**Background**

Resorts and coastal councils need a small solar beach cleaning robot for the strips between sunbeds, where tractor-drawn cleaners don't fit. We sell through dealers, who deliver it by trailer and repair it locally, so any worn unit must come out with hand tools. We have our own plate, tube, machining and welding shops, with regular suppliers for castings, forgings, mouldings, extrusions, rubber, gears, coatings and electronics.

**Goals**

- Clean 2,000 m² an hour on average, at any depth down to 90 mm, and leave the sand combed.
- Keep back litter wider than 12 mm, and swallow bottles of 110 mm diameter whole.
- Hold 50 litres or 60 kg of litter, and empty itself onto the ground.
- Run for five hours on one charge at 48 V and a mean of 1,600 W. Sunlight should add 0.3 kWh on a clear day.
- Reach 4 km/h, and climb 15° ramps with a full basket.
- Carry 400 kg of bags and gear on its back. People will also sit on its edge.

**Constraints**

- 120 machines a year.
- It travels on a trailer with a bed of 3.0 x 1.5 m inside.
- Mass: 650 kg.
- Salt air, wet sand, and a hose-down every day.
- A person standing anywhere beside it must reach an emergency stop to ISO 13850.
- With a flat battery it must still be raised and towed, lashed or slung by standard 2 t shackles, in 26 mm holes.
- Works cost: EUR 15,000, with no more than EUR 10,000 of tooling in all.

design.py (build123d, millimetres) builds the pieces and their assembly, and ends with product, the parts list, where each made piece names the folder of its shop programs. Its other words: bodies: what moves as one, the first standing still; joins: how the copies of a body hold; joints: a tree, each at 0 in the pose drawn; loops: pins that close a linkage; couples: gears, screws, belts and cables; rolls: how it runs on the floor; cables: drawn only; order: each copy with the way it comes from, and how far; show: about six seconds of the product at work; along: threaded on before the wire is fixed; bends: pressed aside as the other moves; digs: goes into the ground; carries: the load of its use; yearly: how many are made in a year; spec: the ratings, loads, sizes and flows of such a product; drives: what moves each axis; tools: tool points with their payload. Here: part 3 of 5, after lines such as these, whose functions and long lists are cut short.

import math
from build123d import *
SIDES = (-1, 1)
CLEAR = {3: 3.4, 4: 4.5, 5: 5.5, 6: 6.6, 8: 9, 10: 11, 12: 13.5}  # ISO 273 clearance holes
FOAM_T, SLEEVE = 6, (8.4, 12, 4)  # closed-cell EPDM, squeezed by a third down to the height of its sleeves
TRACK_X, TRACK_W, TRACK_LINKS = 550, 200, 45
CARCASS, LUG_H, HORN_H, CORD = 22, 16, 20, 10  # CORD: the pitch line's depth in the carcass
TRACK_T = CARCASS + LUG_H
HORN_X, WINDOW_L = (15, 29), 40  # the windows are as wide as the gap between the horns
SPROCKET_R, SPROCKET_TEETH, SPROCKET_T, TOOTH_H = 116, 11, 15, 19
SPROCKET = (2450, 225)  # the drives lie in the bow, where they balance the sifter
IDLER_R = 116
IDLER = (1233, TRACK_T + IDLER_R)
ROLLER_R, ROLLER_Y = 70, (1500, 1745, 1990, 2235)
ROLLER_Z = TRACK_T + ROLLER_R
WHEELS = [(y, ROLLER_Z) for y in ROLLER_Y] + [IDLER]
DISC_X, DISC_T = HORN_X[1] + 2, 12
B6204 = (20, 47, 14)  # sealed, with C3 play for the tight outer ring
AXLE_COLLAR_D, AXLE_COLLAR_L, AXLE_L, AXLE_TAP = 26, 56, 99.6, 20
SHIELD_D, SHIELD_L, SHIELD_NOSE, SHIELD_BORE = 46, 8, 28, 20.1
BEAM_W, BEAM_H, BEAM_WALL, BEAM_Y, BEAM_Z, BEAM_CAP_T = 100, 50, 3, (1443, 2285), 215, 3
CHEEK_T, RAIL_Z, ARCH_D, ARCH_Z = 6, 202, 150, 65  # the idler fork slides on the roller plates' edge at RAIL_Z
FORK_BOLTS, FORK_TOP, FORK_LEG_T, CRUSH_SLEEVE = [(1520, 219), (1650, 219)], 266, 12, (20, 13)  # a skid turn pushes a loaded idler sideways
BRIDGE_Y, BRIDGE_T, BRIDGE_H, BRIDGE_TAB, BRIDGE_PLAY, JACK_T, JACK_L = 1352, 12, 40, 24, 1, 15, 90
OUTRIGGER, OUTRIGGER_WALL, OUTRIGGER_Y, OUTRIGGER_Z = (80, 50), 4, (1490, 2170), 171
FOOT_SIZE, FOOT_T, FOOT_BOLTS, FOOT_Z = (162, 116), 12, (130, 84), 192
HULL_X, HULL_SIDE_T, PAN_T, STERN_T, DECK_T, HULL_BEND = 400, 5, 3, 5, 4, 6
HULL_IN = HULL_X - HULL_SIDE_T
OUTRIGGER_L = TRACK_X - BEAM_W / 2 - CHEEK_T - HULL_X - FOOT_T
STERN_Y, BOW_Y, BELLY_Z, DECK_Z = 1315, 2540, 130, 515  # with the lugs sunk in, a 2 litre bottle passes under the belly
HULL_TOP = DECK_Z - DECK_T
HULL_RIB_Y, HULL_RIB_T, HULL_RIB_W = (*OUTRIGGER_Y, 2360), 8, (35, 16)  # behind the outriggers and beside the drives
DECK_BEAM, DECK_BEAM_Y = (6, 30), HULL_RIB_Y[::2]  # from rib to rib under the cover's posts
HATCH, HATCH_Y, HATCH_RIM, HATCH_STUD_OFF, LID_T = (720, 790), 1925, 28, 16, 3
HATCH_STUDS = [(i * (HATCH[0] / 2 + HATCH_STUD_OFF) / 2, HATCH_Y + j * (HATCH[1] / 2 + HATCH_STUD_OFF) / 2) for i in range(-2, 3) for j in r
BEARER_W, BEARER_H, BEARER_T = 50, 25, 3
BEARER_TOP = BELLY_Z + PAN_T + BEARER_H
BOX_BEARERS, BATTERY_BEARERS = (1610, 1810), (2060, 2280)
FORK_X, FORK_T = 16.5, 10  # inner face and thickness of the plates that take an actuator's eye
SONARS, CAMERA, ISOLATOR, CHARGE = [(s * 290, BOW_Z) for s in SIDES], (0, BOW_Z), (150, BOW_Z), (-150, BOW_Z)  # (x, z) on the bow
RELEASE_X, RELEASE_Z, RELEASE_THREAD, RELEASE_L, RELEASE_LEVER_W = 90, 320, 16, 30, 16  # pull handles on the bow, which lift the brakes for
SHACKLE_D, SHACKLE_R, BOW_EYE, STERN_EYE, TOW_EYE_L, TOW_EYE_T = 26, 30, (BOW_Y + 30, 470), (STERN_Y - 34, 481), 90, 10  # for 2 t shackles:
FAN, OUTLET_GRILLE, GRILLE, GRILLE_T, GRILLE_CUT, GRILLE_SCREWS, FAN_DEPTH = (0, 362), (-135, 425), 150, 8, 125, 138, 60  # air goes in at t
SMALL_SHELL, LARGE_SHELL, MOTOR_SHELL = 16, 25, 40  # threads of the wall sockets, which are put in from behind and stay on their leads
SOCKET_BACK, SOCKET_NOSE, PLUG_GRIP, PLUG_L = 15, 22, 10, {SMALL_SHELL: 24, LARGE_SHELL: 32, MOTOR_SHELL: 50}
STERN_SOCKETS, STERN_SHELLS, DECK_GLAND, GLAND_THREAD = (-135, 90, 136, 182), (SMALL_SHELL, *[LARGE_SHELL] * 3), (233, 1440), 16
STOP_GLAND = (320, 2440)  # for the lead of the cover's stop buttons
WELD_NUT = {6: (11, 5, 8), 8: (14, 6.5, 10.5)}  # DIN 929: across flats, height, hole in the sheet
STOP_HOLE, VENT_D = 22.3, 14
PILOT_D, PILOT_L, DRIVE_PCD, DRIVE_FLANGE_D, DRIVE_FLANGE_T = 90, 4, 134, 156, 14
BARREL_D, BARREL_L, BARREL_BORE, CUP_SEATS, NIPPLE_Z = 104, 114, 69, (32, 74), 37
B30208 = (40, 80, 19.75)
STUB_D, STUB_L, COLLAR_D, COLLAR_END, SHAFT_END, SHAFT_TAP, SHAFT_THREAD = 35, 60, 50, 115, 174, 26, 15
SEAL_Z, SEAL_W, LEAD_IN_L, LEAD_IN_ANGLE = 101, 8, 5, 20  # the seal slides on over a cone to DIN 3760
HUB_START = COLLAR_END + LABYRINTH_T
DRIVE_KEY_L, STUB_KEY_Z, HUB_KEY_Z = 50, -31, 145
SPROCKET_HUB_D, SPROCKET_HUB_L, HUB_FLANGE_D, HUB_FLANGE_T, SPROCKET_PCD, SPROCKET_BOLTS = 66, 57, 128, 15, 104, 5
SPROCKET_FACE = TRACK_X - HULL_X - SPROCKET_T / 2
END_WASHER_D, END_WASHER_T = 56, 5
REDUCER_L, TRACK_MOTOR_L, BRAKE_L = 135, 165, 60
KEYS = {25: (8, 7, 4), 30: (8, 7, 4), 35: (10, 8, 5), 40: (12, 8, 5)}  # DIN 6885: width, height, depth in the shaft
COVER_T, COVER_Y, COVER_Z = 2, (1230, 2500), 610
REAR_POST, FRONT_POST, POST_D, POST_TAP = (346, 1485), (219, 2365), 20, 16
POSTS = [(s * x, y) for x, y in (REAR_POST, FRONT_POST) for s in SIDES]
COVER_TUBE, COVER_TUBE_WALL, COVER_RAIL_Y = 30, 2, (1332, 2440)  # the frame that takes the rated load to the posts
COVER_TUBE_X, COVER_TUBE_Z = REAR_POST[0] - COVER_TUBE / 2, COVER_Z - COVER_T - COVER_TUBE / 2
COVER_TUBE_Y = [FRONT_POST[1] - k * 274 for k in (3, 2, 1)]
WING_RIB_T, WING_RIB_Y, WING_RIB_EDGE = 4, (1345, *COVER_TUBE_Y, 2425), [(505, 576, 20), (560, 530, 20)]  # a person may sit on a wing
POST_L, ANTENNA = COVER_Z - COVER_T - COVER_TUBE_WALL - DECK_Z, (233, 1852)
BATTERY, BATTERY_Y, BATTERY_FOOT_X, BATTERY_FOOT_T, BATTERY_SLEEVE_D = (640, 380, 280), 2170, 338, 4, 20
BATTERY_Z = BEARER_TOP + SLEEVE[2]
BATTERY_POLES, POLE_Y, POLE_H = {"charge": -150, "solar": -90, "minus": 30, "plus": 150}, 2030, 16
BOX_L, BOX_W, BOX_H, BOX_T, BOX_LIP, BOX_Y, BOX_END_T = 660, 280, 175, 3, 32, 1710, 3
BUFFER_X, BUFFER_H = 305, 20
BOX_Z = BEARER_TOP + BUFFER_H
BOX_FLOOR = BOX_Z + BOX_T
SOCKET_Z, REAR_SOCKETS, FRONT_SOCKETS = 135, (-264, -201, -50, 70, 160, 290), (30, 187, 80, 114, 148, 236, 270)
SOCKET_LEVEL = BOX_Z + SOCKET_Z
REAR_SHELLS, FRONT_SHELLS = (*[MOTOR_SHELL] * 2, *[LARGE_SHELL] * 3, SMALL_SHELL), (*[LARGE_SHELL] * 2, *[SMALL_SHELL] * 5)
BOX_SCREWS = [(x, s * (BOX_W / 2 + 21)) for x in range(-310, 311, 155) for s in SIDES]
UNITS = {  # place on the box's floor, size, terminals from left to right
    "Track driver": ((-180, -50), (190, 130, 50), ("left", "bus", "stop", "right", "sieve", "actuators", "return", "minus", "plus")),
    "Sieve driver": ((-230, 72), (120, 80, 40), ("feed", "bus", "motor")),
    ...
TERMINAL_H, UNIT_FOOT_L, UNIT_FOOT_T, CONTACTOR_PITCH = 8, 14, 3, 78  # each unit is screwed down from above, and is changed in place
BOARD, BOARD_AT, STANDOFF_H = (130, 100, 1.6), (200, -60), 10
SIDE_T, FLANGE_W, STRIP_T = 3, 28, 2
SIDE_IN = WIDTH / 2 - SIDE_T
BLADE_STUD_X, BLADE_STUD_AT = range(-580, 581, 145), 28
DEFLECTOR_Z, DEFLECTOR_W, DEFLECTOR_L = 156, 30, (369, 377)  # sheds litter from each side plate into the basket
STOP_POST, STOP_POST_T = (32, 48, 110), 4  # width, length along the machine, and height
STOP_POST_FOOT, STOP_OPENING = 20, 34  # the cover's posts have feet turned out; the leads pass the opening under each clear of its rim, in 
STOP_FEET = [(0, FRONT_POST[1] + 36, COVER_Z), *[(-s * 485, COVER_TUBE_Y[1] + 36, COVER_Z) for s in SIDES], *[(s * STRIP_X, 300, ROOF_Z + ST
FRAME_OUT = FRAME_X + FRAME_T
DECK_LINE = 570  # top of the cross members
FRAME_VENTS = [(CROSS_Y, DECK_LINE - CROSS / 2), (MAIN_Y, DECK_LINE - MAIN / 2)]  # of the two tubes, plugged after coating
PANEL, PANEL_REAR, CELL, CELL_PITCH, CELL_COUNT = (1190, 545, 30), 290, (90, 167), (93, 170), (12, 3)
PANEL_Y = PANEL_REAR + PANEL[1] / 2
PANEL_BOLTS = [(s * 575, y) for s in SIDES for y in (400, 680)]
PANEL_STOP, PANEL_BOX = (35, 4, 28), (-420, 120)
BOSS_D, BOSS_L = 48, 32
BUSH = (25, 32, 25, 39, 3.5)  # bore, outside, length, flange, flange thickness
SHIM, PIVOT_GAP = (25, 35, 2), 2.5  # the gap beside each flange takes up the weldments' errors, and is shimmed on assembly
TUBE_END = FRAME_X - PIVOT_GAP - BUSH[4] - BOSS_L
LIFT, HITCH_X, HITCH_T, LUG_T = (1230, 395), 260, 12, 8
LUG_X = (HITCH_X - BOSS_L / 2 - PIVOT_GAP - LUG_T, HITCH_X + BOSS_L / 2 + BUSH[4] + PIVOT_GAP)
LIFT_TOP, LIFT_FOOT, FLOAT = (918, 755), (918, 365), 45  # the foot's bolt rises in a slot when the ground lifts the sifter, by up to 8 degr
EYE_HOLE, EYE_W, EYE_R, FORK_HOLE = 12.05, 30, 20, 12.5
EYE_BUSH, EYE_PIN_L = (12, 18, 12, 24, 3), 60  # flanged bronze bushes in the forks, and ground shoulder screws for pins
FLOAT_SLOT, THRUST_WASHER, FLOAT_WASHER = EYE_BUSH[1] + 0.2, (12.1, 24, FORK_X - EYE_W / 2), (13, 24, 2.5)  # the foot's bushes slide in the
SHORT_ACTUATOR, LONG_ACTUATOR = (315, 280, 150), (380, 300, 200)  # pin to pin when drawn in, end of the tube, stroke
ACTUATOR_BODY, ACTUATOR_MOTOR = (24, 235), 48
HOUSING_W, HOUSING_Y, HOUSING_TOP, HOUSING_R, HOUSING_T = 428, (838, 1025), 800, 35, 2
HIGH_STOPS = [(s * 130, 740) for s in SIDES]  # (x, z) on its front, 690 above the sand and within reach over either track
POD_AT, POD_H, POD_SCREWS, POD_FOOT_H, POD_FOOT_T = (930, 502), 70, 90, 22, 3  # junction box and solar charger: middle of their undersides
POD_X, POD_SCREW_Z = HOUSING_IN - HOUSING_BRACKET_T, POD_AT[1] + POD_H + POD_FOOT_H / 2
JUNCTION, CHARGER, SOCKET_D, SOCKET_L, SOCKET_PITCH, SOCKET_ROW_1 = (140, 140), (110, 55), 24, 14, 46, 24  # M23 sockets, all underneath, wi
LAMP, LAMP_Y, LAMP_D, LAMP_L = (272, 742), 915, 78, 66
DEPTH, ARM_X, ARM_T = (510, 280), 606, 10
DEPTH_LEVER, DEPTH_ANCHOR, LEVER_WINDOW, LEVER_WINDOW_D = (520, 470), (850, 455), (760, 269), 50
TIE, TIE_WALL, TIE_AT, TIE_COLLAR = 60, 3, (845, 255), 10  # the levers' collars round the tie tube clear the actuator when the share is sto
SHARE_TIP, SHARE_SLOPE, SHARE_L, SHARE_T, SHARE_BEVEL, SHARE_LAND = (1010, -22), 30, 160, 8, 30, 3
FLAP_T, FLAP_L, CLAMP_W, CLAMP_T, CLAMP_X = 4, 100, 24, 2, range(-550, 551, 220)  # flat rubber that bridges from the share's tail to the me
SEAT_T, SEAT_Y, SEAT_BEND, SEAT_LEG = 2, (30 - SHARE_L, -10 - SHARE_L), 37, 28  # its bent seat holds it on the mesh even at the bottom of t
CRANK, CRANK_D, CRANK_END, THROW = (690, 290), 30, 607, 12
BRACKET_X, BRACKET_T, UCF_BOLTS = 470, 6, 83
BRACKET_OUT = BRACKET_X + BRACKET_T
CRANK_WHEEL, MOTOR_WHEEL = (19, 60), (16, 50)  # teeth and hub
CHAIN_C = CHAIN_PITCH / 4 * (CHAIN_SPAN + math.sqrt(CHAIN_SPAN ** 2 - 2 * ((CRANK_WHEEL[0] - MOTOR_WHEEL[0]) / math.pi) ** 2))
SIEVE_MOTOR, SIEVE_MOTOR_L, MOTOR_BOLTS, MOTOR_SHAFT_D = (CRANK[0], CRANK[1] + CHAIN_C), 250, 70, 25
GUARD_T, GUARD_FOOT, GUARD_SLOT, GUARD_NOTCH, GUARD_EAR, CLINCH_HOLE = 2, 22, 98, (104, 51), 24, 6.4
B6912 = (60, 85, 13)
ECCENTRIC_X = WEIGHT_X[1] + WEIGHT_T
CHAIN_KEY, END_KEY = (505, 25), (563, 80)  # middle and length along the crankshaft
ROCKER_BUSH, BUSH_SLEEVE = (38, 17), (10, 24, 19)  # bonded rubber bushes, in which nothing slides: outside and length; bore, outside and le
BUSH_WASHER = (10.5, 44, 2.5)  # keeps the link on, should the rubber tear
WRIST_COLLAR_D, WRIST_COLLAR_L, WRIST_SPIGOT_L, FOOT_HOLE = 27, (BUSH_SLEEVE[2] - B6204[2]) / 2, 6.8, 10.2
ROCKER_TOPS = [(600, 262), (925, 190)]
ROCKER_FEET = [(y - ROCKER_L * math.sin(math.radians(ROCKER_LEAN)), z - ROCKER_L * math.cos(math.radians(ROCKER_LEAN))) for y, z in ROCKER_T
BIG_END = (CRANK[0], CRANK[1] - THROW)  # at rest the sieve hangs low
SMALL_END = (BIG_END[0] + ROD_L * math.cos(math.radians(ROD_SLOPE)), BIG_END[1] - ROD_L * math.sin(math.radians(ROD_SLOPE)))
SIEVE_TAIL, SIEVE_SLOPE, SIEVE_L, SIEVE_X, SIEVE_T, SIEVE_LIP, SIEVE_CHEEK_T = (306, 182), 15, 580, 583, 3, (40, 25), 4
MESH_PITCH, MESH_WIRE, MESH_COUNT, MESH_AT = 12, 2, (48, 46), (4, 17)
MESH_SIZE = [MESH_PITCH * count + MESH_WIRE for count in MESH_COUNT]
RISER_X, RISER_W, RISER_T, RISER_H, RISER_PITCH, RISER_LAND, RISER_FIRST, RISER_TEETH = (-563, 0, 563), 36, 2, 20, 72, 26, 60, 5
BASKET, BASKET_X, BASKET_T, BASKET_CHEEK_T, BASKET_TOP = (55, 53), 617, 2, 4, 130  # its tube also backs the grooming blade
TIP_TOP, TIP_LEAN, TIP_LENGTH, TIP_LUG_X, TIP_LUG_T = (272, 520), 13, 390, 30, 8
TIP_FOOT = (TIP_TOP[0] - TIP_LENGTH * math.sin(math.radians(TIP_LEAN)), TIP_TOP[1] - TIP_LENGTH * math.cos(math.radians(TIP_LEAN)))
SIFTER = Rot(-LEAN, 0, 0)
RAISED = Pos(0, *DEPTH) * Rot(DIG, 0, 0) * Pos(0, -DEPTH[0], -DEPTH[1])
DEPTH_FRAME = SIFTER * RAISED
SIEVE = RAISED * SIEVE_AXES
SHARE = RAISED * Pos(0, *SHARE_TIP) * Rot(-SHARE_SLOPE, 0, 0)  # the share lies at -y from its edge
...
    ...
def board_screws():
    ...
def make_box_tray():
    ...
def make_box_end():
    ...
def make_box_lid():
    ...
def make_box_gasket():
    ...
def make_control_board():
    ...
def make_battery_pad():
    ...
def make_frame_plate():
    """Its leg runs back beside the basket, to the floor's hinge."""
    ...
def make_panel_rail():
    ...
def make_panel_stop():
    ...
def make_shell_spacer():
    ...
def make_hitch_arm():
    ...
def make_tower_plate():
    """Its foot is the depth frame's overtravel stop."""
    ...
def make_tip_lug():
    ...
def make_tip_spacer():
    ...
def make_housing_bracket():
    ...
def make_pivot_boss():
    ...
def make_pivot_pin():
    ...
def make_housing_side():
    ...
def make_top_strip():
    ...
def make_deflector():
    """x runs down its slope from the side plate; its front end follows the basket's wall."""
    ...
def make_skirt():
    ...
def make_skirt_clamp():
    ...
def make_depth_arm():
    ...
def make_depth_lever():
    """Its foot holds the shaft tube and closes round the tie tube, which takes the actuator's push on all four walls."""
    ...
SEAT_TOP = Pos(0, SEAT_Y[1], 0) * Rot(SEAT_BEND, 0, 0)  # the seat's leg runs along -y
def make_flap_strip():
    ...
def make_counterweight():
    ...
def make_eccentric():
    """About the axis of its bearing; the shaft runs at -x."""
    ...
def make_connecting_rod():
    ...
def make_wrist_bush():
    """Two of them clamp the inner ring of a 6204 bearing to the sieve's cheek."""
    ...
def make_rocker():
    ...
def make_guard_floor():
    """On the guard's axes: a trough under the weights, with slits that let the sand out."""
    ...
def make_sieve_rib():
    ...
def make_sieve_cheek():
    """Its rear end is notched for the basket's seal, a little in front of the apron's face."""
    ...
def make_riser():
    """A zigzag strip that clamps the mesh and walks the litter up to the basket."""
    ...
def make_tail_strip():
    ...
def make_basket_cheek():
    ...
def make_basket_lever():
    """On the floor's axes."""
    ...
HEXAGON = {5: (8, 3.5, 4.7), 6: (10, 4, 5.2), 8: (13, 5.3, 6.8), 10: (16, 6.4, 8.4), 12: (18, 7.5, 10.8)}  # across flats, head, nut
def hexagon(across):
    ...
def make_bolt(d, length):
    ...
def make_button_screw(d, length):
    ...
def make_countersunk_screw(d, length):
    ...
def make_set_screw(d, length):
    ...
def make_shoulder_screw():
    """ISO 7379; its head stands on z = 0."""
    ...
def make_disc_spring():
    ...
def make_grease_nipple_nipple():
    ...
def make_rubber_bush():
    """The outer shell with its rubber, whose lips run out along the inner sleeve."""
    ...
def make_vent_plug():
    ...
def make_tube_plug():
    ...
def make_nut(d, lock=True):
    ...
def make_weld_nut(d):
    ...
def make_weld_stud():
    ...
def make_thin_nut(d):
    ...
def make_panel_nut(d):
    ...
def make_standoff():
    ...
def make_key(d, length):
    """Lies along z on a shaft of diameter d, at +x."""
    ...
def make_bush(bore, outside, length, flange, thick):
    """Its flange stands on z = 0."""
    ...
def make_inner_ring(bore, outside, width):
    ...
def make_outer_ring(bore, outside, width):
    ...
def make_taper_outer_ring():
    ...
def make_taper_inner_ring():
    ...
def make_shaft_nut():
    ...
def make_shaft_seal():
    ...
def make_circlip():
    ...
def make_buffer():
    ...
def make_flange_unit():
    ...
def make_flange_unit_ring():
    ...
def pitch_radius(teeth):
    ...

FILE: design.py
def make_chain():
    """Round the crank's wheel at the origin, and the motor's at x = CHAIN_C."""
    loop = lambda grow: hull([(0, 0, pitch_radius(CRANK_WHEEL[0]) + grow), (CHAIN_C, 0, pitch_radius(MOTOR_WHEEL[0]) + grow)])
    with BuildPart() as chain:
        with BuildSketch():
            add(loop(5.9))
            add(loop(-5.9), mode=Mode.SUBTRACT)
        extrude(amount=7.25, both=True)
        with BuildSketch():
            add(loop(2.6))  # room of the teeth
        extrude(amount=3.9, both=True, mode=Mode.SUBTRACT)
    return chain.part


# ======== Bought units

def make_track():
    wheels = lambda grow: [(*SPROCKET, SPROCKET_R + grow), (*IDLER, IDLER_R + grow), (ROLLER_Y[-1], ROLLER_Z, ROLLER_R + grow)]
    cord = wrap(wheels(CORD))
    pitch = sum(e.length for e in cord) / TRACK_LINKS
    first = pitch - (SPROCKET[0] - (cord[0] @ 0).X)  # a window lies on top of the sprocket

    def along(run):
        for edge in cord:
            if run <= edge.length:
                way = edge.tangent_at(run / edge.length)
                return Location(edge.position_at(run / edge.length), math.degrees(math.atan2(way.Y, way.X)))
            run -= edge.length

    gaps, cores = ([along(first + (k + half) * pitch) for k in range(TRACK_LINKS)] for half in (0, -0.5))
    with BuildPart() as track:
        with BuildSketch(Plane.YZ):
            add(hull(wheels(CARCASS)))
            with Locations(*cores):
                Polygon((-18, 0), (-11, CORD - TRACK_T - 1), (11, CORD - TRACK_T - 1), (18, 0), align=None)  # cross lugs
            add(hull(wheels(TRACK_T)), mode=Mode.INTERSECT)
            add(hull(wheels(0)), mode=Mode.SUBTRACT)
        extrude(amount=TRACK_W / 2, both=True)
        with BuildSketch(Plane.YZ):
            with Locations(*gaps):
                Rectangle(WINDOW_L, 2 * CARCASS)  # the sprocket's teeth drive through these
        extrude(amount=HORN_X[0], both=True, mode=Mode.SUBTRACT)
        with BuildSketch(Plane.YZ):
            add(holes([SPROCKET], 2 * (SPROCKET_R + TOOTH_H + 0.15)))  # room of the teeth
        extrude(amount=SPROCKET_T / 2 + 0.2, both=True, mode=Mode.SUBTRACT)
        with BuildSketch(Plane.YZ.offset(HORN_X[0]), Plane.YZ.offset(-HORN_X[1])):
            with Locations(*cores):
                Polygon((-14, 0), (14, 0), (6, CORD + HORN_H), (-6, CORD + HORN_H), align=None)  # guide horns
        extrude(amount=HORN_X[1] - HORN_X[0])
    return track.part


def make_track_reducer():
    """Its mounting face is at z = 0, the motor lies at -z."""
    with BuildPart() as case:
        add(turned([(0, -REDUCER_L), (128, -REDUCER_L), (128, -16), (DRIVE_FLANGE_D, -16), (DRIVE_FLANGE_D, 0), (79.9, 0), (79.9, 4), (55.2, 4), (55.2, -30), (80.2, -30), (80.2, -62), (0, -62)]))
        with Locations(*circle_of(DRIVE_PCD, 4, 45)):
            Cylinder(5, 16, align=DOWN, mode=Mode.SUBTRACT)
    return case.part


def make_track_reducer_output():
    with BuildPart() as output:
        add(turned([(0, -61.9), (80, -61.9), (80, -30.1), (55, -30.1), (55, HULL_SIDE_T), (STUB_D + 2, HULL_SIDE_T), (STUB_D - 2, HULL_SIDE_T - 2), (0, HULL_SIDE_T - 2)]))  # planet carrier with its hollow hub
        with BuildSketch(Plane.XY.offset(HULL_SIDE_T)):
            add(keyway(STUB_D))
        extrude(amount=-62, mode=Mode.SUBTRACT)
    return output.part


MOTOR_PLUG = (92, -REDUCER_L - TRACK_MOTOR_L + 45)


def make_track_motor():
    with BuildPart() as motor:
        with BuildSketch(Plane.XY.offset(-REDUCER_L)):
            RectangleRounded(130, 130, 22)
            with PolarLocations(65, 4):
                with GridLocations(1, 14, 1, 5):
                    Rectangle(12, 7, mode=Mode.SUBTRACT)  # cooling ribs
        extrude(amount=-TRACK_MOTOR_L)
        with Locations((MOTOR_PLUG[0] - 22, 0, MOTOR_PLUG[1])):
            Box(44, 64, 60)  # terminal box
    return motor.part


def make_track_brake():
    z = -REDUCER_L - TRACK_MOTOR_L
    with BuildPart() as brake:
        add(turned([(0, z - BRAKE_L), (60, z - BRAKE_L), (60, z - 48.4), (128, z - 48.4), (128, z), (0, z)]))  # brake, and the encoder's cap behind it
        with Locations((RELEASE_Z - SPROCKET[1] + 10, 0, RELEASE_X - HULL_IN)):
            Box(50, RELEASE_LEVER_W, 8, align=(Align.MAX, Align.CENTER, Align.CENTER))  # release lever
    return brake.part


def make_brake_release():
    with BuildPart() as handle:
        add(make_fitting(RELEASE_THREAD, RELEASE_L, 24, 12))
        with Locations((0, 0, 12)):
            Cylinder(4, 14, align=UP)
        with Locations((0, 0, 26)):
            Box(56, 14, 12, align=UP)
        fillet(handle.edges().filter_by(Axis.Y), 4)
    return handle.part


def make_sieve_motor():
    with BuildPart() as motor:
        with BuildSketch():
            RectangleRounded(90, 90, 8)
            add(holes(grid(MOTOR_BOLTS, MOTOR_BOLTS), 8), mode=Mode.SUBTRACT)
        extrude(amount=-18)
        add(turned([(0, -110), (80, -110), (80, 0), (60, 0), (60, 4), (0, 4)]))
        with BuildSketch(Plane.XY.offset(-110)):
            RectangleRounded(86, 86, 14)
        extrude(amount=110 - SIEVE_MOTOR_L)
        with Locations((0, 0, 4)):
            Hole(MOTOR_SHAFT_D / 2 + 0.05, 44)
    return motor.part


def make_sieve_motor_shaft():
    with BuildPart() as shaft:
        add(turned([(0, -39.9), (MOTOR_SHAFT_D, -39.9), (MOTOR_SHAFT_D, 52), (MOTOR_SHAFT_D - 2, 53), (0, 53)]))
        with Locations((0, 0, CHAIN_KEY[0] - BRACKET_X)):
            add(make_key(MOTOR_SHAFT_D, CHAIN_KEY[1]))
    return shaft.part


def make_actuator(closed, tube, stroke):
    """The rear pin lies along x at the origin, the rod points along z, the motor lies at +y."""
    with BuildPart() as case:
        with BuildSketch(Plane.XY.offset(ACTUATOR_BODY[0])):
            add(hull([(0, 0, 28), (0, ACTUATOR_MOTOR, 38)]))
        extrude(amount=ACTUATOR_BODY[1] - ACTUATOR_BODY[0])
        fillet(case.edges().group_by(Axis.Z)[0], 11)
        fillet(case.edges().group_by(Axis.Z)[-1], 5)
        with BuildSketch(Plane.YZ):
            add(hull([(0, 0, EYE_W / 2), (12, 30, 0), (-12, 30, 0)]))
            Circle(EYE_HOLE / 2, mode=Mode.SUBTRACT)
        extrude(amount=EYE_W / 2, both=True)
        with Locations((0, 0, ACTUATOR_BODY[1])):
            Cylinder(21, tube - ACTUATOR_BODY[1], align=UP)
            with Locations((0, ACTUATOR_MOTOR + 10)):
                Cylinder(7, 10, align=UP)  # cable outlet
        with BuildSketch(Plane.XY.offset(ACTUATOR_BODY[1])):
            with Locations((0, ACTUATOR_MOTOR - 12)):
                add(hexagon(6))  # a key winds it by hand here
        extrude(amount=-8, mode=Mode.SUBTRACT)
        with Locations((0, 0, tube)):
            Hole(15.1, tube - 50)
    return case.part


def make_actuator_rod(closed, tube, stroke):
    neck = closed - 20
    with BuildPart() as rod:
        add(turned([(0, 52), (30, 52), (30, neck - 2), (26, neck), (0, neck)]))
        with BuildSketch(Plane.YZ):
            add(hull([(0, closed, EYE_W / 2), (-14, neck, 0), (14, neck, 0)]))
            add(holes([(0, closed)], EYE_HOLE), mode=Mode.SUBTRACT)
        extrude(amount=EYE_W / 2, both=True)
    return rod.part

def make_panel_frame():
    w, d, h = PANEL
    with BuildPart() as frame:
        Box(w, d, h, align=UP)
        Box(w - 60, d - 60, h, align=UP, mode=Mode.SUBTRACT)
        with Locations((0, 0, 2)):
            Box(w - 4, d - 4, h - 9, align=UP, mode=Mode.SUBTRACT)
            Box(w - 22, d - 22, h, align=UP, mode=Mode.SUBTRACT)
        with Locations((0, 0, h - 6)):
            Box(w - 10, d - 10, 4, align=UP, mode=Mode.SUBTRACT)  # groove of the laminate
        with Locations(*[(x, y - PANEL_Y) for x, y in PANEL_BOLTS]):
            Cylinder(4.5, 12, align=UP)  # rivet nuts
            Hole(3, 12)
    return frame.part


def make_panel_laminate():
    with BuildPart() as laminate:
        with Locations((0, 0, PANEL[2] - 6)):
            Box(PANEL[0] - 10, PANEL[1] - 10, 4, align=UP)
            with Locations(PANEL_BOX):
                Box(100, 80, 18, align=DOWN)  # terminal box
    return laminate.part


def make_panel_cells():
    (w, d), (nx, ny), c = CELL, CELL_COUNT, 6
    with BuildPart() as cells:
        with BuildSketch(Plane.XY.offset(PANEL[2] - 2)):
            with GridLocations(*CELL_PITCH, nx, ny):
                Polygon((-w / 2, -d / 2), (w / 2 - c, -d / 2), (w / 2, c - d / 2), (w / 2, d / 2 - c), (w / 2 - c, d / 2), (-w / 2, d / 2), align=None)
            with GridLocations(1, CELL_PITCH[1], 1, ny):
                Rectangle((nx - 1) * CELL_PITCH[0], 2)  # ribbons
            with GridLocations((nx - 1) * CELL_PITCH[0], 1, 2, 1):
                Rectangle(2, (ny - 1) * CELL_PITCH[1])
        extrude(amount=1)
    return cells.part


def make_battery():
    w, d, h = BATTERY
    with BuildPart() as battery:
        Box(w, d, h, align=UP)
        fillet(battery.edges().filter_by(Axis.Z), 12)
        with BuildSketch():
            RectangleRounded(2 * BATTERY_FOOT_X + 30, d - 100, 8)
            add(holes([(s * BATTERY_FOOT_X, y - BATTERY_Y) for s in SIDES for y in BATTERY_BEARERS], CLEAR[8]), mode=Mode.SUBTRACT)
        extrude(amount=BATTERY_FOOT_T)
        with Locations(*[(x, POLE_Y - BATTERY_Y, h) for x in BATTERY_POLES.values()]):
            Cylinder(11, POLE_H, align=UP)
        with Locations(*[Pos(s * (w / 2 - 50), 0, h + 16) * Rot(0, 90, 0) for s in SIDES]):
            Torus(15, 4)  # lifting eyes
    return battery.part


def terminals(name):
    """A unit's row of terminals, on the side toward the middle of the box."""
    (_, y), (w, d, h), names = UNITS[name]
    return {n: (w * ((k + 0.5) / len(names) - 0.5), math.copysign(d / 2 - 10, -y), h) for k, n in enumerate(names)}


def make_unit(name):
    """A cased electrical unit on two feet."""
    (_, y), (w, d, h), _ = UNITS[name]
    with BuildPart() as unit:
        Box(w, d, h, align=UP)
        fillet(unit.edges().filter_by(Axis.Z), 4)
        if d >= 80:
            with Locations((0, math.copysign(d / 8, y), h)):
                with GridLocations(12, 1, int(w / 12) - 1, 1):
                    Box(7, 0.6 * d, 12, align=DOWN, mode=Mode.SUBTRACT)  # cooling fins
        with Locations(*terminals(name).values()):
            Cylinder(8, TERMINAL_H, align=UP)  # shrouded studs and keyed sockets
        with BuildSketch():
            add(hull([(*foot, UNIT_FOOT_L / 2) for foot in unit_feet(name)]))
            add(holes(unit_feet(name), CLEAR[5]), mode=Mode.SUBTRACT)
        extrude(amount=UNIT_FOOT_T)
    return unit.part


def make_pod(size, sockets, s):
    """A case on side s: its back is at z = 0, its underside at x = 0, and it hangs by the flange above it."""
    with BuildPart() as pod:
        Box(POD_H, *size, align=(Align.MIN, Align.CENTER, Align.MIN))
        fillet(pod.edges().filter_by(Axis.X), 8)
        with BuildSketch():
            with Locations((POD_H + POD_FOOT_H / 2 - 4, 0)):
                RectangleRounded(POD_FOOT_H + 8, POD_SCREWS + 18, 4)
            add(holes([(POD_H + POD_FOOT_H / 2, k * POD_SCREWS / 2) for k in SIDES], CLEAR[5]), mode=Mode.SUBTRACT)
        extrude(amount=POD_FOOT_T)
        with Locations(*[Pos(0, s * i * SOCKET_PITCH, SOCKET_ROW_1 + j * SOCKET_PITCH) * Rot(0, -90, 0) for i, j in sockets.values()]):
            Cylinder(SOCKET_D / 2, SOCKET_L, align=UP)  # keyed sockets
    return pod.part


def make_grille(depth):
    """A louvred filter on z = 0; behind it, to depth, its mat's frame or its fan."""
    with BuildPart() as grille:
        with BuildSketch():
            RectangleRounded(GRILLE, GRILLE, 4)
            add(holes(grid(GRILLE_SCREWS, GRILLE_SCREWS), CLEAR[5]), mode=Mode.SUBTRACT)
        extrude(amount=GRILLE_T)
        with BuildSketch():
            RectangleRounded(GRILLE_CUT - 1, GRILLE_CUT - 1, 3)
        extrude(amount=-depth)
        with Locations((0, 0, GRILLE_T)):
            with GridLocations(14, 1, 8, 1):
                Box(9, GRILLE_CUT - 12, GRILLE_T - 2, align=DOWN, mode=Mode.SUBTRACT)  # louvres
    return grille.part


def make_fitting(thread, behind, head, high, bore=0):
    """A round panel fitting: its head stands on z = 0, its threaded body runs along -z."""
    return turned([(bore, -behind), (thread, -behind), (thread, 0), (head, 0), (head, 0.6 * high), (0.8 * head, high), (bore, high)])


def make_wall_socket(shell):
    """Its flange bears on the wall's inside, at z = 0."""
    return turned([(0, -SOCKET_BACK), (shell, -SOCKET_BACK), (shell, -3), (shell + 6, -3), (shell + 6, 0), (shell, 0), (shell, SOCKET_NOSE), (0, SOCKET_NOSE)])


def make_plug(shell):
    """Its ring screws over the socket's nose, which ends at z = 0."""
    ring_d, end = shell + 5, PLUG_L[shell]
    return turned([(0, 0), (shell, 0), (shell, -PLUG_GRIP), (ring_d, -PLUG_GRIP), (ring_d, 6), (shell, 8), (shell, end - 6), (0.7 * shell, end), (0, end)])


def make_isolator():
    with BuildPart() as switch:
        add(make_fitting(22, 50, 48, 12))
        with Locations((0, 0, 12)):
            Box(52, 10, 20, align=UP)
    return switch.part


STOP_D, STOP_THREAD_L, STOP_COLLAR, STOP_COLLAR_H = 22, 13, 29.5, 11
STOP_HEAD, STOP_HEAD_H, STOP_RISE, STOP_STEM, STOP_KEY_D, STOP_TRAVEL = 40, 19, 39, 18, 15, 5
STOP_NUT, STOP_NUT_H, STOP_PANEL, STOP_CAPSULE_D, STOP_DEEP, STOP_SOCKET = 29, 6, 2, 36, 59, (12, 10)  # its two M12 sockets: size, and distance from the axis
STOP_GUARD_D, STOP_GUARD_H, STOP_GUARD_T = 60, 38, 1.5


def make_stop_body():
    with BuildPart() as body:
        Cylinder(STOP_COLLAR / 2, STOP_COLLAR_H, align=UP)
        fillet(body.edges().group_by(Axis.Z)[-1], 1.2)
        Cylinder(STOP_D / 2, STOP_THREAD_L, align=DOWN)
        with Locations((0, 0, STOP_COLLAR_H)):
            Hole(STOP_STEM / 2 + 0.15, STOP_TRAVEL + 1)  # the head's stem slides here
    return body.part


def make_stop_head():
    with BuildPart() as head:
        with Locations((0, 0, STOP_RISE)):
            Cylinder(STOP_HEAD / 2, STOP_HEAD_H, align=DOWN)
        fillet(head.edges().group_by(Axis.Z)[-1], STOP_HEAD_H / 2)
        fillet(head.edges().group_by(Axis.Z)[0], 1.5)
        with Locations((0, 0, STOP_COLLAR_H - 0.8)):
            Cylinder(STOP_STEM / 2, STOP_RISE - STOP_COLLAR_H - 2, align=UP)
        with Locations((0, 0, STOP_RISE + 4)):
            Cylinder(STOP_KEY_D / 2, 5, align=DOWN)  # lock barrel
            Box(2, 8, 6, mode=Mode.SUBTRACT)
    return head.part


def make_stop_nut():
    with BuildPart() as nut:
        with BuildSketch(Plane.XY.offset(-STOP_PANEL)):
            Circle(STOP_NUT / 2)
            add(holes(circle_of(STOP_NUT, 12), 3) + holes([(0, 0)], STOP_D), mode=Mode.SUBTRACT)
        extrude(amount=-STOP_NUT_H)
    return nut.part


def make_stop_contacts():
    """A sealed capsule on the body's end; both loops go in at one socket, and on to the next button at the other."""
    size, off = STOP_SOCKET
    with BuildPart() as contacts:
        with Locations((0, 0, -STOP_THREAD_L)):
            Cylinder(STOP_CAPSULE_D / 2, STOP_DEEP - STOP_THREAD_L - size, align=DOWN)
        with Locations(*[(s * off, 0, -STOP_DEEP) for s in SIDES]):
            Cylinder(size / 2, size, align=UP)
    return contacts.part


def make_stop_guard():
    with BuildPart() as guard:
        Cylinder(STOP_GUARD_D / 2, STOP_GUARD_H, align=UP)
        with Locations((0, 0, STOP_GUARD_H)):
            CounterBoreHole(STOP_HOLE / 2, STOP_GUARD_D / 2 - 3, STOP_GUARD_H - STOP_GUARD_T)
    return guard.part


def bridge_post(*leg):
    """A bridge of bent plate: the button's seat is at z = 0, and its capsule hangs between the legs, whose corners run from the ground up."""
    width, length, _ = STOP_POST
    line = [*leg, (length / 2, 0)]
    with BuildPart() as post:
        with BuildSketch(Plane.XZ):
            add(folded(line + [(-x, z) for x, z in line[::-1]], STOP_POST_T, STOP_POST_T))
        extrude(amount=width / 2, both=True)
        Hole(STOP_HOLE / 2, STOP_POST_T + 1)
    return post.part


def make_stop_post():
    _, length, high = STOP_POST
    return bridge_post((length / 2 + STOP_POST_FOOT, STOP_POST_T - high), (length / 2, STOP_POST_T - high))


def make_rear_stop_post():
    """Its legs stand straight on the narrow top strip."""
    _, length, high = STOP_POST
    return bridge_post((length / 2, -high))


def make_lamp_body():
    return turned([(0, 16), (8, 16), (8, 0), (LAMP_D - 16, 0), (LAMP_D, 10), (LAMP_D, LAMP_L), (0, LAMP_L)])


def make_lamp_lens():
    return turned([(0, LAMP_L), (LAMP_D - 6, LAMP_L), (LAMP_D - 6, LAMP_L + 22), (LAMP_D - 26, LAMP_L + 34), (0, LAMP_L + 36)])


def make_grommet():
    t = HOUSING_T
    return turned([(8, -2), (16, -2), (16, 0), (12, 0), (12, t), (16, t), (16, t + 2), (8, t + 2)])


# ======== Places

def at(x, y, z, way=(0, 0, 1)):
    """z along way; x points up if way is level."""
    return Location(Plane((x, y, z), x_dir=(1, 0, 0) if way[2] else (0, 0, 1), z_dir=way))


def across(x, point, s):
    """On an axis across the machine through a point of the side view, z toward side s."""
    return at(x, *point, (s, 0, 0))


def upright(s, x, t):
    """A plate of thickness t on side s, with its inner face at x."""
    return Pos(x if s > 0 else -x - t, 0, 0)


def drive(s, z=0):
    return across(s * (HULL_X + z), SPROCKET, s)


def on_crank(x, point, s):
    """Across the depth frame, with x toward the crank's throw."""
    return DEPTH_FRAME * across(x, point, s) * Rot(0, 0, 180)


def wheel_ends(wheels):
    return [across(s * TRACK_X, w, s) * end for s in SIDES for w in wheels for end in (Pos(), FLIP)]


def link(x, a, b, s):
    """A flat link on side s from a to b."""
    return DEPTH_FRAME * Location(Plane((s * x, *a), x_dir=(0, b[0] - a[0], b[1] - a[1]), z_dir=(s, 0, 0)))


def ram(a, b, hand):
    """An actuator whose rear pin is at a and whose rod points at b."""
    return SIFTER * Location(Plane((0, *a), x_dir=(hand, 0, 0), z_dir=(0, b[0] - a[0], b[1] - a[1])))


def run_out(a, b, actuator):
    return Pos(0, 0, math.dist(a, b) - actuator[0])


def post_stop(k, row):
    """The front or rear socket of the stop button on post k."""
    x, y, z = STOP_FEET[k]
    return x, y + row * STOP_SOCKET[1], z + STOP_POST[2] + STOP_GUARD_T - STOP_DEEP


FLIP = Rot(180, 0, 0)
BOX = Pos(0, BOX_Y, BOX_Z)
DEPTH_EYE = on_ground(*DEPTH_LEVER, RAISED)
LIFT_RAM, DEPTH_RAM, TIP_RAM = ram(LIFT_TOP, LIFT_FOOT, -1), ram(DEPTH_ANCHOR, DEPTH_EYE, -1), ram(TIP_TOP, TIP_FOOT, 1)
EYES = [LIFT_TOP, DEPTH_ANCHOR, DEPTH_EYE, TIP_FOOT]
FORK_OUT = FORK_X + FORK_T
EYE_OUT = FORK_OUT + EYE_BUSH[4]
FLOAT_ENDS = [SIFTER * across(s * EYE_OUT, LIFT_FOOT, s) for s in SIDES]
WHEEL_AXES = [across(s * TRACK_X, w, s) for s in SIDES for w in WHEELS]
WHEEL_ENDS = wheel_ends(WHEELS)
BOSSES = [SIFTER * across(s * x, p, s) for p, x in ((LIFT, HITCH_X - BOSS_L / 2), (DEPTH, TUBE_END), (BASKET, TUBE_END)) for s in SIDES]
PINS = ([across(s * (LUG_X[1] + LUG_T), on_ground(*LIFT), s) for s in SIDES] + [SIFTER * across(s * FRAME_OUT, p, s) for p in (DEPTH, BASKET) for s in SIDES])
SIEVE_PIVOTS = [DEPTH_FRAME * across(s * (SIEVE_X + SIEVE_CHEEK_T), p, s) for s in SIDES for p in (*ROCKER_FEET, SMALL_END)]
ROCKER_PIVOTS, WRISTS = [p for k, p in enumerate(SIEVE_PIVOTS) if k % 3 < 2], [p * Pos(0, 0, WRIST_COLLAR_L) for p in SIEVE_PIVOTS[2::3]]
ARM_PIVOTS = [DEPTH_FRAME * across(s * ARM_X, p, -s) for s in SIDES for p in ROCKER_TOPS]
ECCENTRICS = [on_crank(s * ECCENTRIC_X, BIG_END, s) for s in SIDES]
FLANGE_UNITS = [DEPTH_FRAME * across(s * BRACKET_X, CRANK, -s) for s in SIDES]
MOTOR_FACE = DEPTH_FRAME * across(BRACKET_X, SIEVE_MOTOR, 1)
GUARDS = [DEPTH_FRAME * across(s * BRACKET_OUT, CRANK, s) * Rot(0, 0, -90) for s in SIDES]
PODS = [SIFTER * across(s * POD_X, POD_AT, -s) for s in SIDES]
LAMPS = [SIFTER * at(s * LAMP[0], LAMP_Y, LAMP[1], (0, 1, 0)) for s in SIDES]
BOW = [at(x, BOW_Y, z, (0, 1, 0)) for x, z in (*SONARS, CAMERA, ISOLATOR, CHARGE)]
RELEASES = [at(s * RELEASE_X, BOW_Y, RELEASE_Z, (0, 1, 0)) for s in SIDES]
STOP_POSTS = [frame * at(x, y, z + STOP_POST[2]) * Rot(0, 0, 90) for (x, y, z), frame in zip(STOP_FEET, (Pos(), Pos(), Pos(), SIFTER, SIFTER))]
STOP_SEATS = [*STOP_POSTS, *[SIFTER * at(x, HOUSING_Y[1], z, (0, 1, 0)) for x, z in HIGH_STOPS]]
STOPS = [p * Pos(0, 0, STOP_GUARD_T) for p in STOP_SEATS]
GRILLES = [at(FAN[0], BOW_Y, FAN[1], (0, 1, 0)), at(OUTLET_GRILLE[0], STERN_Y, OUTLET_GRILLE[1], (0, -1, 0))]
WALL_SOCKETS = [*[(BOX * at(x, BOX_T - BOX_W / 2, SOCKET_Z, (0, -1, 0)), BOX_T, d) for x, d in zip(REAR_SOCKETS, REAR_SHELLS)],  # place on the wall's inside, its thickness, thread
                *[(BOX * at(x, BOX_W / 2 - BOX_T, SOCKET_Z, (0, 1, 0)), BOX_T, d) for x, d in zip(FRONT_SOCKETS, FRONT_SHELLS)],
                *[(at(x, STERN_Y + STERN_T, SOCKET_LEVEL, (0, -1, 0)), STERN_T, d) for x, d in zip(STERN_SOCKETS, STERN_SHELLS)]]
STUDS = [SIFTER * BAND * at(x, STRIP_T, -BLADE_STUD_AT, (0, 1, 0)) for x in BLADE_STUD_X]
ROOF = SIFTER * Pos(0, PANEL_Y, DECK_LINE)
MESH_TOP, WASHER_T = MESH_WIRE + RISER_T, 1.6
APRON = SIFTER * SIEVE * Pos(0, 0, -SIEVE_T)
SEAT = SIFTER * SHARE * Pos(0, 0, SHARE_T + SEAT_T)
FLAP = SEAT * SEAT_TOP
SEAL = SIFTER * FRONT_WALL * Pos(0, 0, -BASKET_T - FLAP_T)
DEFLECTORS = [SIFTER * Pos(s * (SIDE_IN - STRIP_T / 8 ** 0.5), STRIP_T + 2 * SIDE_T, DEFLECTOR_Z) * Rot(0, 90 + 45 * s, 0) for s in SIDES]
VENTS = [SIFTER * across(s * FRAME_OUT, p, s) for s in SIDES for p in FRAME_VENTS] + [DEPTH_FRAME * across(s * (ARM_X + ARM_T), TIE_AT, s) for s in SIDES]

if __name__ == "__main__":
    hull_side, hull_rib, bearer, tail_plate, hitch_lug, post = make_hull_side(), make_hull_rib(), make_bearer(), make_tail_plate(), make_hitch_lug(), make_cover_post()
    track, beam, roller_plate, outrigger, foot = make_track(), make_track_beam(), make_roller_plate(), make_outrigger(), make_outrigger_foot()
    jack_lug, fork_leg, fork_bridge, crush_sleeve, cover_tube = make_jack_lug(), make_fork_leg(), make_fork_bridge(), make_crush_sleeve(), make_cover_tube()
    deck_beam, beam_cap, cover_rail, tube_plug, vent_plug = make_deck_beam(), make_beam_cap(), make_cover_rail(), make_tube_plug(), make_vent_plug()
    wheel_hub, roller_disc, idler_disc, axle, shield = make_wheel_hub(), make_roller_disc(), make_idler_disc(), make_wheel_axle(), make_sand_shield()
    inner_6204, outer_6204, inner_6912, outer_6912 = make_inner_ring(*B6204), make_outer_ring(*B6204), make_inner_ring(*B6912), make_outer_ring(*B6912)
    housing, drive_shaft, sprocket_hub, sprocket, end_washer = make_bearing_housing(), make_drive_shaft(), make_sprocket_hub(), make_sprocket(), make_end_washer()
    cup, cone, shaft_nut, seal = make_taper_outer_ring(), make_taper_inner_ring(), make_shaft_nut(), make_shaft_seal()
    reducer, reducer_output, track_motor, brake = make_track_reducer(), make_track_reducer_output(), make_track_motor(), make_track_brake()
    box_end, buffer, pad, standoff, sleeve = make_box_end(), make_buffer(), make_battery_pad(), make_standoff(), ring(*SLEEVE[:2], 0, SLEEVE[2])
    wall_socket, wall_plug, release, tow_eye, wing_rib = {d: make_wall_socket(d) for d in PLUG_L}, {d: make_plug(d) for d in PLUG_L}, make_brake_release(), make_tow_eye(), make_wing_rib()
    labyrinth, nipple, contactor, stop_guard, flap_strip = make_labyrinth_cup(), make_grease_nipple_nipple(), make_unit("Contactor"), make_stop_guard(), make_flap_strip()
    eye_bush, eye_pin, eye_washer, disc_spring = make_bush(*EYE_BUSH), make_shoulder_screw(), ring(10.5, 20, 0, 2), make_disc_spring()
    thrust_washer, float_washer = ring(*THRUST_WASHER[:2], 0, THRUST_WASHER[2]), ring(*FLOAT_WASHER[:2], 0, FLOAT_WASHER[2])
    stop_body, stop_head, stop_nut, stop_contacts, battery_sleeve = make_stop_body(), make_stop_head(), make_stop_nut(), make_stop_contacts(), ring(SLEEVE[0], BATTERY_SLEEVE_D, 0, SLEEVE[2])
    frame_plate, rail, panel_stop, shell_spacer, hitch_arm = make_frame_plate(), make_panel_rail(), make_panel_stop(), make_shell_spacer(), make_hitch_arm()
    tower, tip_lug, tip_spacer, housing_bracket, housing_side = make_tower_plate(), make_tip_lug(), make_tip_spacer(), make_housing_bracket(), make_housing_side()
    boss, pin, bush, shim = make_pivot_boss(), make_pivot_pin(), make_bush(*BUSH), ring(*SHIM[:2], 0, SHIM[2])
    rubber_bush, bush_sleeve, wrist_bush, guard_floor = make_rubber_bush(), ring(BUSH_SLEEVE[0] + 0.1, BUSH_SLEEVE[1], 0, BUSH_SLEEVE[2]), make_wrist_bush(), make_guard_floor()
    top_strip, skirt, skirt_clamp, lamp_body, lamp_lens, grommet = make_top_strip(), make_skirt(), make_skirt_clamp(), make_lamp_body(), make_lamp_lens(), make_grommet()
    depth_arm, depth_lever, flange_unit, unit_ring = make_depth_arm(), make_depth_lever(), make_flange_unit(), make_flange_unit_ring()
    weight, eccentric, rod, rocker, circlip, deflector = make_counterweight(), make_eccentric(), make_connecting_rod(), make_rocker(), make_circlip(), make_deflector()
    sieve_cheek, sieve_rib, riser, basket_cheek, basket_lever = make_sieve_cheek(), make_sieve_rib(), make_riser(), make_basket_cheek(), make_basket_lever()
    mesh = Solid.extrude(pierced(*MESH_SIZE, MESH_PITCH - MESH_WIRE, MESH_PITCH, MESH_COUNT), (0, 0, MESH_WIRE))
    long_case, long_rod, tail_strip = make_actuator(*LONG_ACTUATOR), make_actuator_rod(*LONG_ACTUATOR), make_tail_strip()
    bolt = {size: make_bolt(*size) for size in ((6, 12), (6, 16), (8, 16), (8, 20), (10, 30), (10, 35), (10, 40), (12, 20), (12, 25), (12, 30), (12, JACK_L), (12, 100), (12, 150))}
    button = {size: make_button_screw(*size) for size in ((3, 6), (5, 8), (5, 10), (5, 12), (5, 16), (6, 8), (6, 10), (6, 20), (8, 16), (10, 16))}
    nut, thin_nut, washer, bush_washer = {d: make_nut(d) for d in HEXAGON}, make_thin_nut(10), ring(6.4, 12, 0, WASHER_T), ring(*BUSH_WASHER[:2], 0, BUSH_WASHER[2])
    panel_nut = {d: make_panel_nut(d) for d in (16, 22, 25, 32, 40)}
    stop_post, rear_stop_post, small_gland = make_stop_post(), make_rear_stop_post(), make_fitting(GLAND_THREAD, 11, 22, 20, 10)
    jack_nut, set_screw, share_screw, clinch_nut = make_nut(12, False), make_set_screw(6, 10), make_countersunk_screw(10, 30), turned([(5, -0.9), (CLINCH_HOLE, -0.9), (CLINCH_HOLE, 0), (8.7, 0), (8.7, 2), (5, 2)])
    stub_key, hub_key, end_key = make_key(STUB_D, DRIVE_KEY_L), make_key(B30208[0], DRIVE_KEY_L), make_key(CRANK_D, END_KEY[1])
    sonar, grub_screw, weld_stud, weld_nut = make_fitting(22, 40, 30, 8), make_set_screw(6, 6), make_weld_stud(), {d: make_weld_nut(d) for d in WELD_NUT}
    key_top = CRANK_D / 2 + KEYS[CRANK_D][1] - KEYS[CRANK_D][2]

    assembly = Compound(children=[
        make_hull_pan(),  # Hull pan-1
        make_hull_stern(),  # Hull stern-1
        *[upright(s, HULL_IN, HULL_SIDE_T) * hull_side for s in SIDES],  # Hull side
        *[Pos(s * HULL_IN, y, 0) * Rot(0, 0, 90 - 90 * s) * hull_rib for s in SIDES for y in HULL_RIB_Y],  # Hull rib
        Pos(0, 0, HULL_TOP) * make_deck(),  # Deck-1
        *[Pos(0, y, HULL_TOP) * deck_beam for y in DECK_BEAM_Y],  # Deck beam
        *[Pos(0, y, BEARER_TOP) * bearer for y in BOX_BEARERS + BATTERY_BEARERS],  # Bearer
        *[Pos(s * BUFFER_X, y, BEARER_TOP - BEARER_T) * FLIP * weld_nut[6] for y in BOX_BEARERS for s in SIDES],  # Box weld nut
        *[Pos(s * BATTERY_FOOT_X, y, BEARER_TOP - BEARER_T) * FLIP * weld_nut[8] for y in BATTERY_BEARERS for s in SIDES],  # Battery weld nut
        *[upright(s, FORK_X, FORK_T) * tail_plate for s in SIDES],  # Tail plate
        *[upright(s, x, LUG_T) * hitch_lug for s in SIDES for x in LUG_X],  # Hitch lug
        *[upright(s, HULL_X, TOW_EYE_T) * tow_eye for s in SIDES],  # Tow eye
        *[Pos(*p, DECK_Z) * post for p in POSTS],  # Cover post
        Pos(0, 0, DECK_Z) * make_hatch_gasket(),  # Hatch gasket-1
        *[Pos(*p, DECK_Z) * weld_stud for p in HATCH_STUDS],  # Hatch stud
        *[Pos(*p, DECK_Z) * sleeve for p in HATCH_STUDS],  # Hatch sleeve
        Pos(0, 0, DECK_Z + SLEEVE[2]) * make_hatch(),  # Hatch-1
        *[Pos(*p, DECK_Z + SLEEVE[2] + LID_T) * nut[6] for p in HATCH_STUDS],  # Hatch nut
        GRILLES[0] * make_grille(FAN_DEPTH),  # Filter fan-1
        GRILLES[1] * make_grille(20),  # Outlet filter-1
        *[g * Pos(*p, GRILLE_T) * button[5, 12] for g in GRILLES for p in grid(GRILLE_SCREWS, GRILLE_SCREWS)],  # Filter screw
        make_cover(),  # Cover-1
        *[Pos(0, y, COVER_TUBE_Z) * cover_tube for y in COVER_TUBE_Y],  # Cover tube
        Pos(0, FRONT_POST[1], COVER_TUBE_Z) * make_cover_beam(),  # Cover beam-1
        *[Pos(s * REAR_POST[0], sum(COVER_RAIL_Y) / 2, COVER_TUBE_Z) * Rot(0, 0, 90) * cover_rail for s in SIDES],  # Cover rail
        *[Pos(0, y, 0) * Rot(0, 0, 90 - 90 * s) * wing_rib for s in SIDES for y in WING_RIB_Y],  # Wing rib
        *[at(s * REAR_POST[0], y, COVER_TUBE_Z, (0, k, 0)) * tube_plug for k, y in zip(SIDES, COVER_RAIL_Y) for s in SIDES],  # Rail plug
        *[Pos(*p, COVER_Z) * button[8, 16] for p in POSTS],  # Cover screw
        Pos(*ANTENNA, COVER_Z) * make_fitting(16, 14, 48, 14),  # Antenna-1
        Pos(*ANTENNA, COVER_Z - COVER_T) * FLIP * panel_nut[16],  # Antenna nut-1

        *[Pos(s * TRACK_X, 0, 0) * track for s in SIDES],  # Track
        *[Pos(s * TRACK_X, 0, 0) * beam for s in SIDES],  # Track beam
        *[across(s * TRACK_X, p, s) * crush_sleeve for s in SIDES for p in FORK_BOLTS],  # Crush sleeve

        *[Pos(s * TRACK_X, 0, 0) * upright(s * k, BEAM_W / 2, CHEEK_T) * roller_plate for s in SIDES for k in SIDES],  # Roller plate
        *[Pos(s * (HULL_X + FOOT_T + OUTRIGGER_L / 2), y, OUTRIGGER_Z) * outrigger for s in SIDES for y in OUTRIGGER_Y],  # Outrigger
        *[Pos(0, y, FOOT_Z) * upright(s, HULL_X, FOOT_T) * foot for s in SIDES for y in OUTRIGGER_Y],  # Outrigger foot
        *[across(s * HULL_IN, p, -s) * bolt[12, 20] for s in SIDES for y in OUTRIGGER_Y for p in grid(*FOOT_BOLTS, (y, FOOT_Z))],  # Beam bolt
        *[Pos(s * TRACK_X, BEAM_Y[1] + BEAM_CAP_T, BEAM_Z) * beam_cap for s in SIDES],  # Beam cap
        *[Pos(s * TRACK_X, BEAM_Y[0], BEAM_Z) * jack_lug for s in SIDES],  # Jack lug
        *[at(s * TRACK_X, BRIDGE_Y + BRIDGE_T + HEXAGON[12][1], BEAM_Z, (0, -1, 0)) * bolt[12, JACK_L] for s in SIDES],  # Jack screw
        *[at(s * TRACK_X, BEAM_Y[0] - JACK_T, BEAM_Z, (0, -1, 0)) * jack_nut for s in SIDES],  # Jack nut
        *[Pos(s * TRACK_X, 0, 0) * upright(s * k, BEAM_W / 2, FORK_LEG_T) * fork_leg for s in SIDES for k in SIDES],  # Fork leg
        *[Pos(s * TRACK_X, BRIDGE_Y, BEAM_Z) * fork_bridge for s in SIDES],  # Fork bridge
        *[across(s * (TRACK_X + BEAM_W / 2 + FORK_LEG_T), p, s) * bolt[12, 150] for s in SIDES for p in FORK_BOLTS],  # Fork bolt
        *[across(s * (TRACK_X - BEAM_W / 2 - FORK_LEG_T), p, -s) * nut[12] for s in SIDES for p in FORK_BOLTS],  # Fork nut
        *[w * wheel_hub for w in WHEEL_AXES],  # Wheel hub
        *[across(s * TRACK_X + k * DISC_X, w, k) * roller_disc for s in SIDES for w in WHEELS[:-1] for k in SIDES],  # Roller disc
        *[across(s * TRACK_X + k * DISC_X, IDLER, k) * idler_disc for s in SIDES for k in SIDES],  # Idler disc
        *[w * axle for w in WHEEL_AXES],  # Wheel axle
        *[e * Pos(0, 0, AXLE_COLLAR_L / 2) * inner_6204 for e in WHEEL_ENDS],  # Wheel bearing inner
        *[e * Pos(0, 0, AXLE_COLLAR_L / 2) * outer_6204 for e in WHEEL_ENDS],  # Wheel bearing outer
        *[e * Pos(0, 0, BEAM_W / 2 - SHIELD_L) * shield for e in WHEEL_ENDS],  # Sand shield
        *[e * Pos(0, 0, BEAM_W / 2 + CHEEK_T) * bolt[12, 25] for e in wheel_ends(WHEELS[:-1])],  # Axle bolt
        *[e * Pos(0, 0, BEAM_W / 2 + FORK_LEG_T) * bolt[12, 30] for e in wheel_ends([IDLER])],  # Idler bolt

        *[drive(s) * housing for s in SIDES],  # Bearing housing
        *[drive(s, z) * turn * cup for s in SIDES for z, turn in zip(CUP_SEATS, (FLIP, Pos()))],  # Taper cup
        *[drive(s, z) * turn * cone for s in SIDES for z, turn in zip(CUP_SEATS, (FLIP, Pos()))],  # Taper cone
        *[drive(s) * drive_shaft for s in SIDES],  # Drive shaft
        *[drive(s, CUP_SEATS[0] - B30208[2] - 9) * shaft_nut for s in SIDES],  # Shaft nut
        *[drive(s, SEAL_Z + SEAL_W) * FLIP * seal for s in SIDES],  # Shaft seal
        *[drive(s) * NIPPLE * nipple for s in SIDES],  # Grease nipple
        *[drive(s) * labyrinth for s in SIDES],  # Labyrinth cup
        *[drive(s, STUB_KEY_Z) * stub_key for s in SIDES],  # Stub key
        *[drive(s, HUB_KEY_Z) * hub_key for s in SIDES],  # Hub key
        *[drive(s) * sprocket_hub for s in SIDES],  # Sprocket hub
        *[drive(s, SPROCKET_FACE) * sprocket for s in SIDES],  # Sprocket
        *[drive(s, SPROCKET_FACE + SPROCKET_T) * Pos(*p) * bolt[10, 30] for s in SIDES for p in circle_of(SPROCKET_PCD, SPROCKET_BOLTS)],  # Sprocket bolt
        *[drive(s, HUB_START + SPROCKET_HUB_L) * end_washer for s in SIDES],  # End washer
        *[drive(s, HUB_START + SPROCKET_HUB_L + END_WASHER_T) * bolt[12, 25] for s in SIDES],  # End bolt
        *[drive(s, -HULL_SIDE_T) * reducer for s in SIDES],  # Track reducer
        *[drive(s, -HULL_SIDE_T) * reducer_output for s in SIDES],  # Track reducer output
        *[drive(s, -HULL_SIDE_T) * track_motor for s in SIDES],  # Track motor
        *[drive(s, -HULL_SIDE_T) * brake for s in SIDES],  # Track brake
        *[drive(s, DRIVE_FLANGE_T) * Pos(*p) * bolt[10, 30] for s in SIDES for p in circle_of(DRIVE_PCD, 4, 45)],  # Drive bolt
        *[p * release for p in RELEASES],  # Brake release
        *[p * Pos(0, 0, -PAN_T) * FLIP * panel_nut[RELEASE_THREAD] for p in RELEASES],  # Release nut

        *[Pos(0, y, BEARER_TOP) * pad for y in BATTERY_BEARERS],  # Battery pad
        *[Pos(s * BATTERY_FOOT_X, y, BEARER_TOP) * battery_sleeve for s in SIDES for y in BATTERY_BEARERS],  # Battery sleeve
        Pos(0, BATTERY_Y, BATTERY_Z) * make_battery(),  # Battery-1
        *[Pos(s * BATTERY_FOOT_X, y, BATTERY_Z + BATTERY_FOOT_T) * bolt[8, 20] for s in SIDES for y in BATTERY_BEARERS],  # Battery bolt
        *[Pos(s * BUFFER_X, y, BEARER_TOP) * buffer for s in SIDES for y in BOX_BEARERS],  # Box buffer
        *[Pos(s * BUFFER_X, y, BOX_FLOOR) * button[6, 10] for s in SIDES for y in BOX_BEARERS],  # Buffer screw
        BOX * make_box_tray(),  # Box tray-1
        *[BOX * upright(s, BOX_L / 2 - 5 - BOX_END_T, BOX_END_T) * box_end for s in SIDES],  # Box end
        *[BOX * Pos(*p, BOX_H - BOX_T) * FLIP * clinch_nut for p in BOX_SCREWS],  # Clinch nut
        BOX * Pos(0, 0, BOX_H) * make_box_gasket(),  # Box gasket-1
        *[BOX * Pos(*p, BOX_H) * sleeve for p in BOX_SCREWS],  # Box sleeve
        BOX * Pos(0, 0, BOX_H + SLEEVE[2]) * make_box_lid(),  # Box lid-1
        *[BOX * Pos(*p, BOX_H + SLEEVE[2] + BOX_T) * button[5, 12] for p in BOX_SCREWS],  # Lid screw
        BOX * Pos(*UNITS["Track driver"][0], BOX_T) * make_unit("Track driver"),  # Track driver-1
        BOX * Pos(*UNITS["Sieve driver"][0], BOX_T) * make_unit("Sieve driver"),  # Sieve driver-1
        BOX * Pos(*UNITS["Actuator driver"][0], BOX_T) * make_unit("Actuator driver"),  # Actuator driver-1
        BOX * Pos(*UNITS["Safety relay"][0], BOX_T) * make_unit("Safety relay"),  # Safety relay-1
        BOX * Pos(*UNITS["Converter"][0], BOX_T) * make_unit("Converter"),  # Converter-1
        *[BOX * Pos(*p, BOX_T) * contactor for p in unit_places("Contactor")],  # Contactor
        BOX * Pos(*UNITS["Main fuse"][0], BOX_T) * make_unit("Main fuse"),  # Main fuse-1
        BOX * Pos(*UNITS["Receiver"][0], BOX_T) * make_unit("Receiver"),  # Receiver-1
        *[BOX * Pos(*p) * FLIP * clinch_nut for p in unit_screws()],  # Unit nut
        *[BOX * Pos(*p, BOX_T + UNIT_FOOT_T) * button[5, 10] for p in unit_screws()],  # Unit screw
        *[BOX * Pos(*p, BOX_T) * standoff for p in board_screws()],  # Standoff
        BOX * Pos(*BOARD_AT, BOX_T + STANDOFF_H) * make_control_board(),  # Control board-1
        *[BOX * Pos(*p, BOX_T + STANDOFF_H + BOARD[2]) * button[3, 6] for p in board_screws()],  # Board screw
        *[p * wall_socket[d] for p, wall, d in WALL_SOCKETS if d == MOTOR_SHELL],  # Motor socket
        *[p * Pos(0, 0, wall) * panel_nut[d] for p, wall, d in WALL_SOCKETS if d == MOTOR_SHELL],  # Motor socket nut
        *[p * Pos(0, 0, SOCKET_NOSE) * wall_plug[d] for p, wall, d in WALL_SOCKETS if d == MOTOR_SHELL],  # Motor plug
        *[p * wall_socket[d] for p, wall, d in WALL_SOCKETS if d == LARGE_SHELL],  # Large socket
        *[p * Pos(0, 0, wall) * panel_nut[d] for p, wall, d in WALL_SOCKETS if d == LARGE_SHELL],  # Large socket nut
        *[p * Pos(0, 0, SOCKET_NOSE) * wall_plug[d] for p, wall, d in WALL_SOCKETS if d == LARGE_SHELL],  # Large plug
        *[p * wall_socket[d] for p, wall, d in WALL_SOCKETS if d == SMALL_SHELL],  # Small socket
        *[p * Pos(0, 0, wall) * panel_nut[d] for p, wall, d in WALL_SOCKETS if d == SMALL_SHELL],  # Small socket nut
        *[p * Pos(0, 0, SOCKET_NOSE) * wall_plug[d] for p, wall, d in WALL_SOCKETS if d == SMALL_SHELL],  # Small plug
        *[Pos(*p, DECK_Z) * small_gland for p in (DECK_GLAND, STOP_GLAND)],  # Small gland
        *[Pos(*p, HULL_TOP) * FLIP * panel_nut[GLAND_THREAD] for p in (DECK_GLAND, STOP_GLAND)],  # Small gland nut
        *[b * sonar for b in BOW[:2]],  # Sonar
        BOW[2] * make_fitting(22, 30, 40, 30),  # Camera-1
        BOW[3] * make_isolator(),  # Isolator-1
        BOW[4] * make_fitting(32, 36, 44, 22),  # Charge socket-1
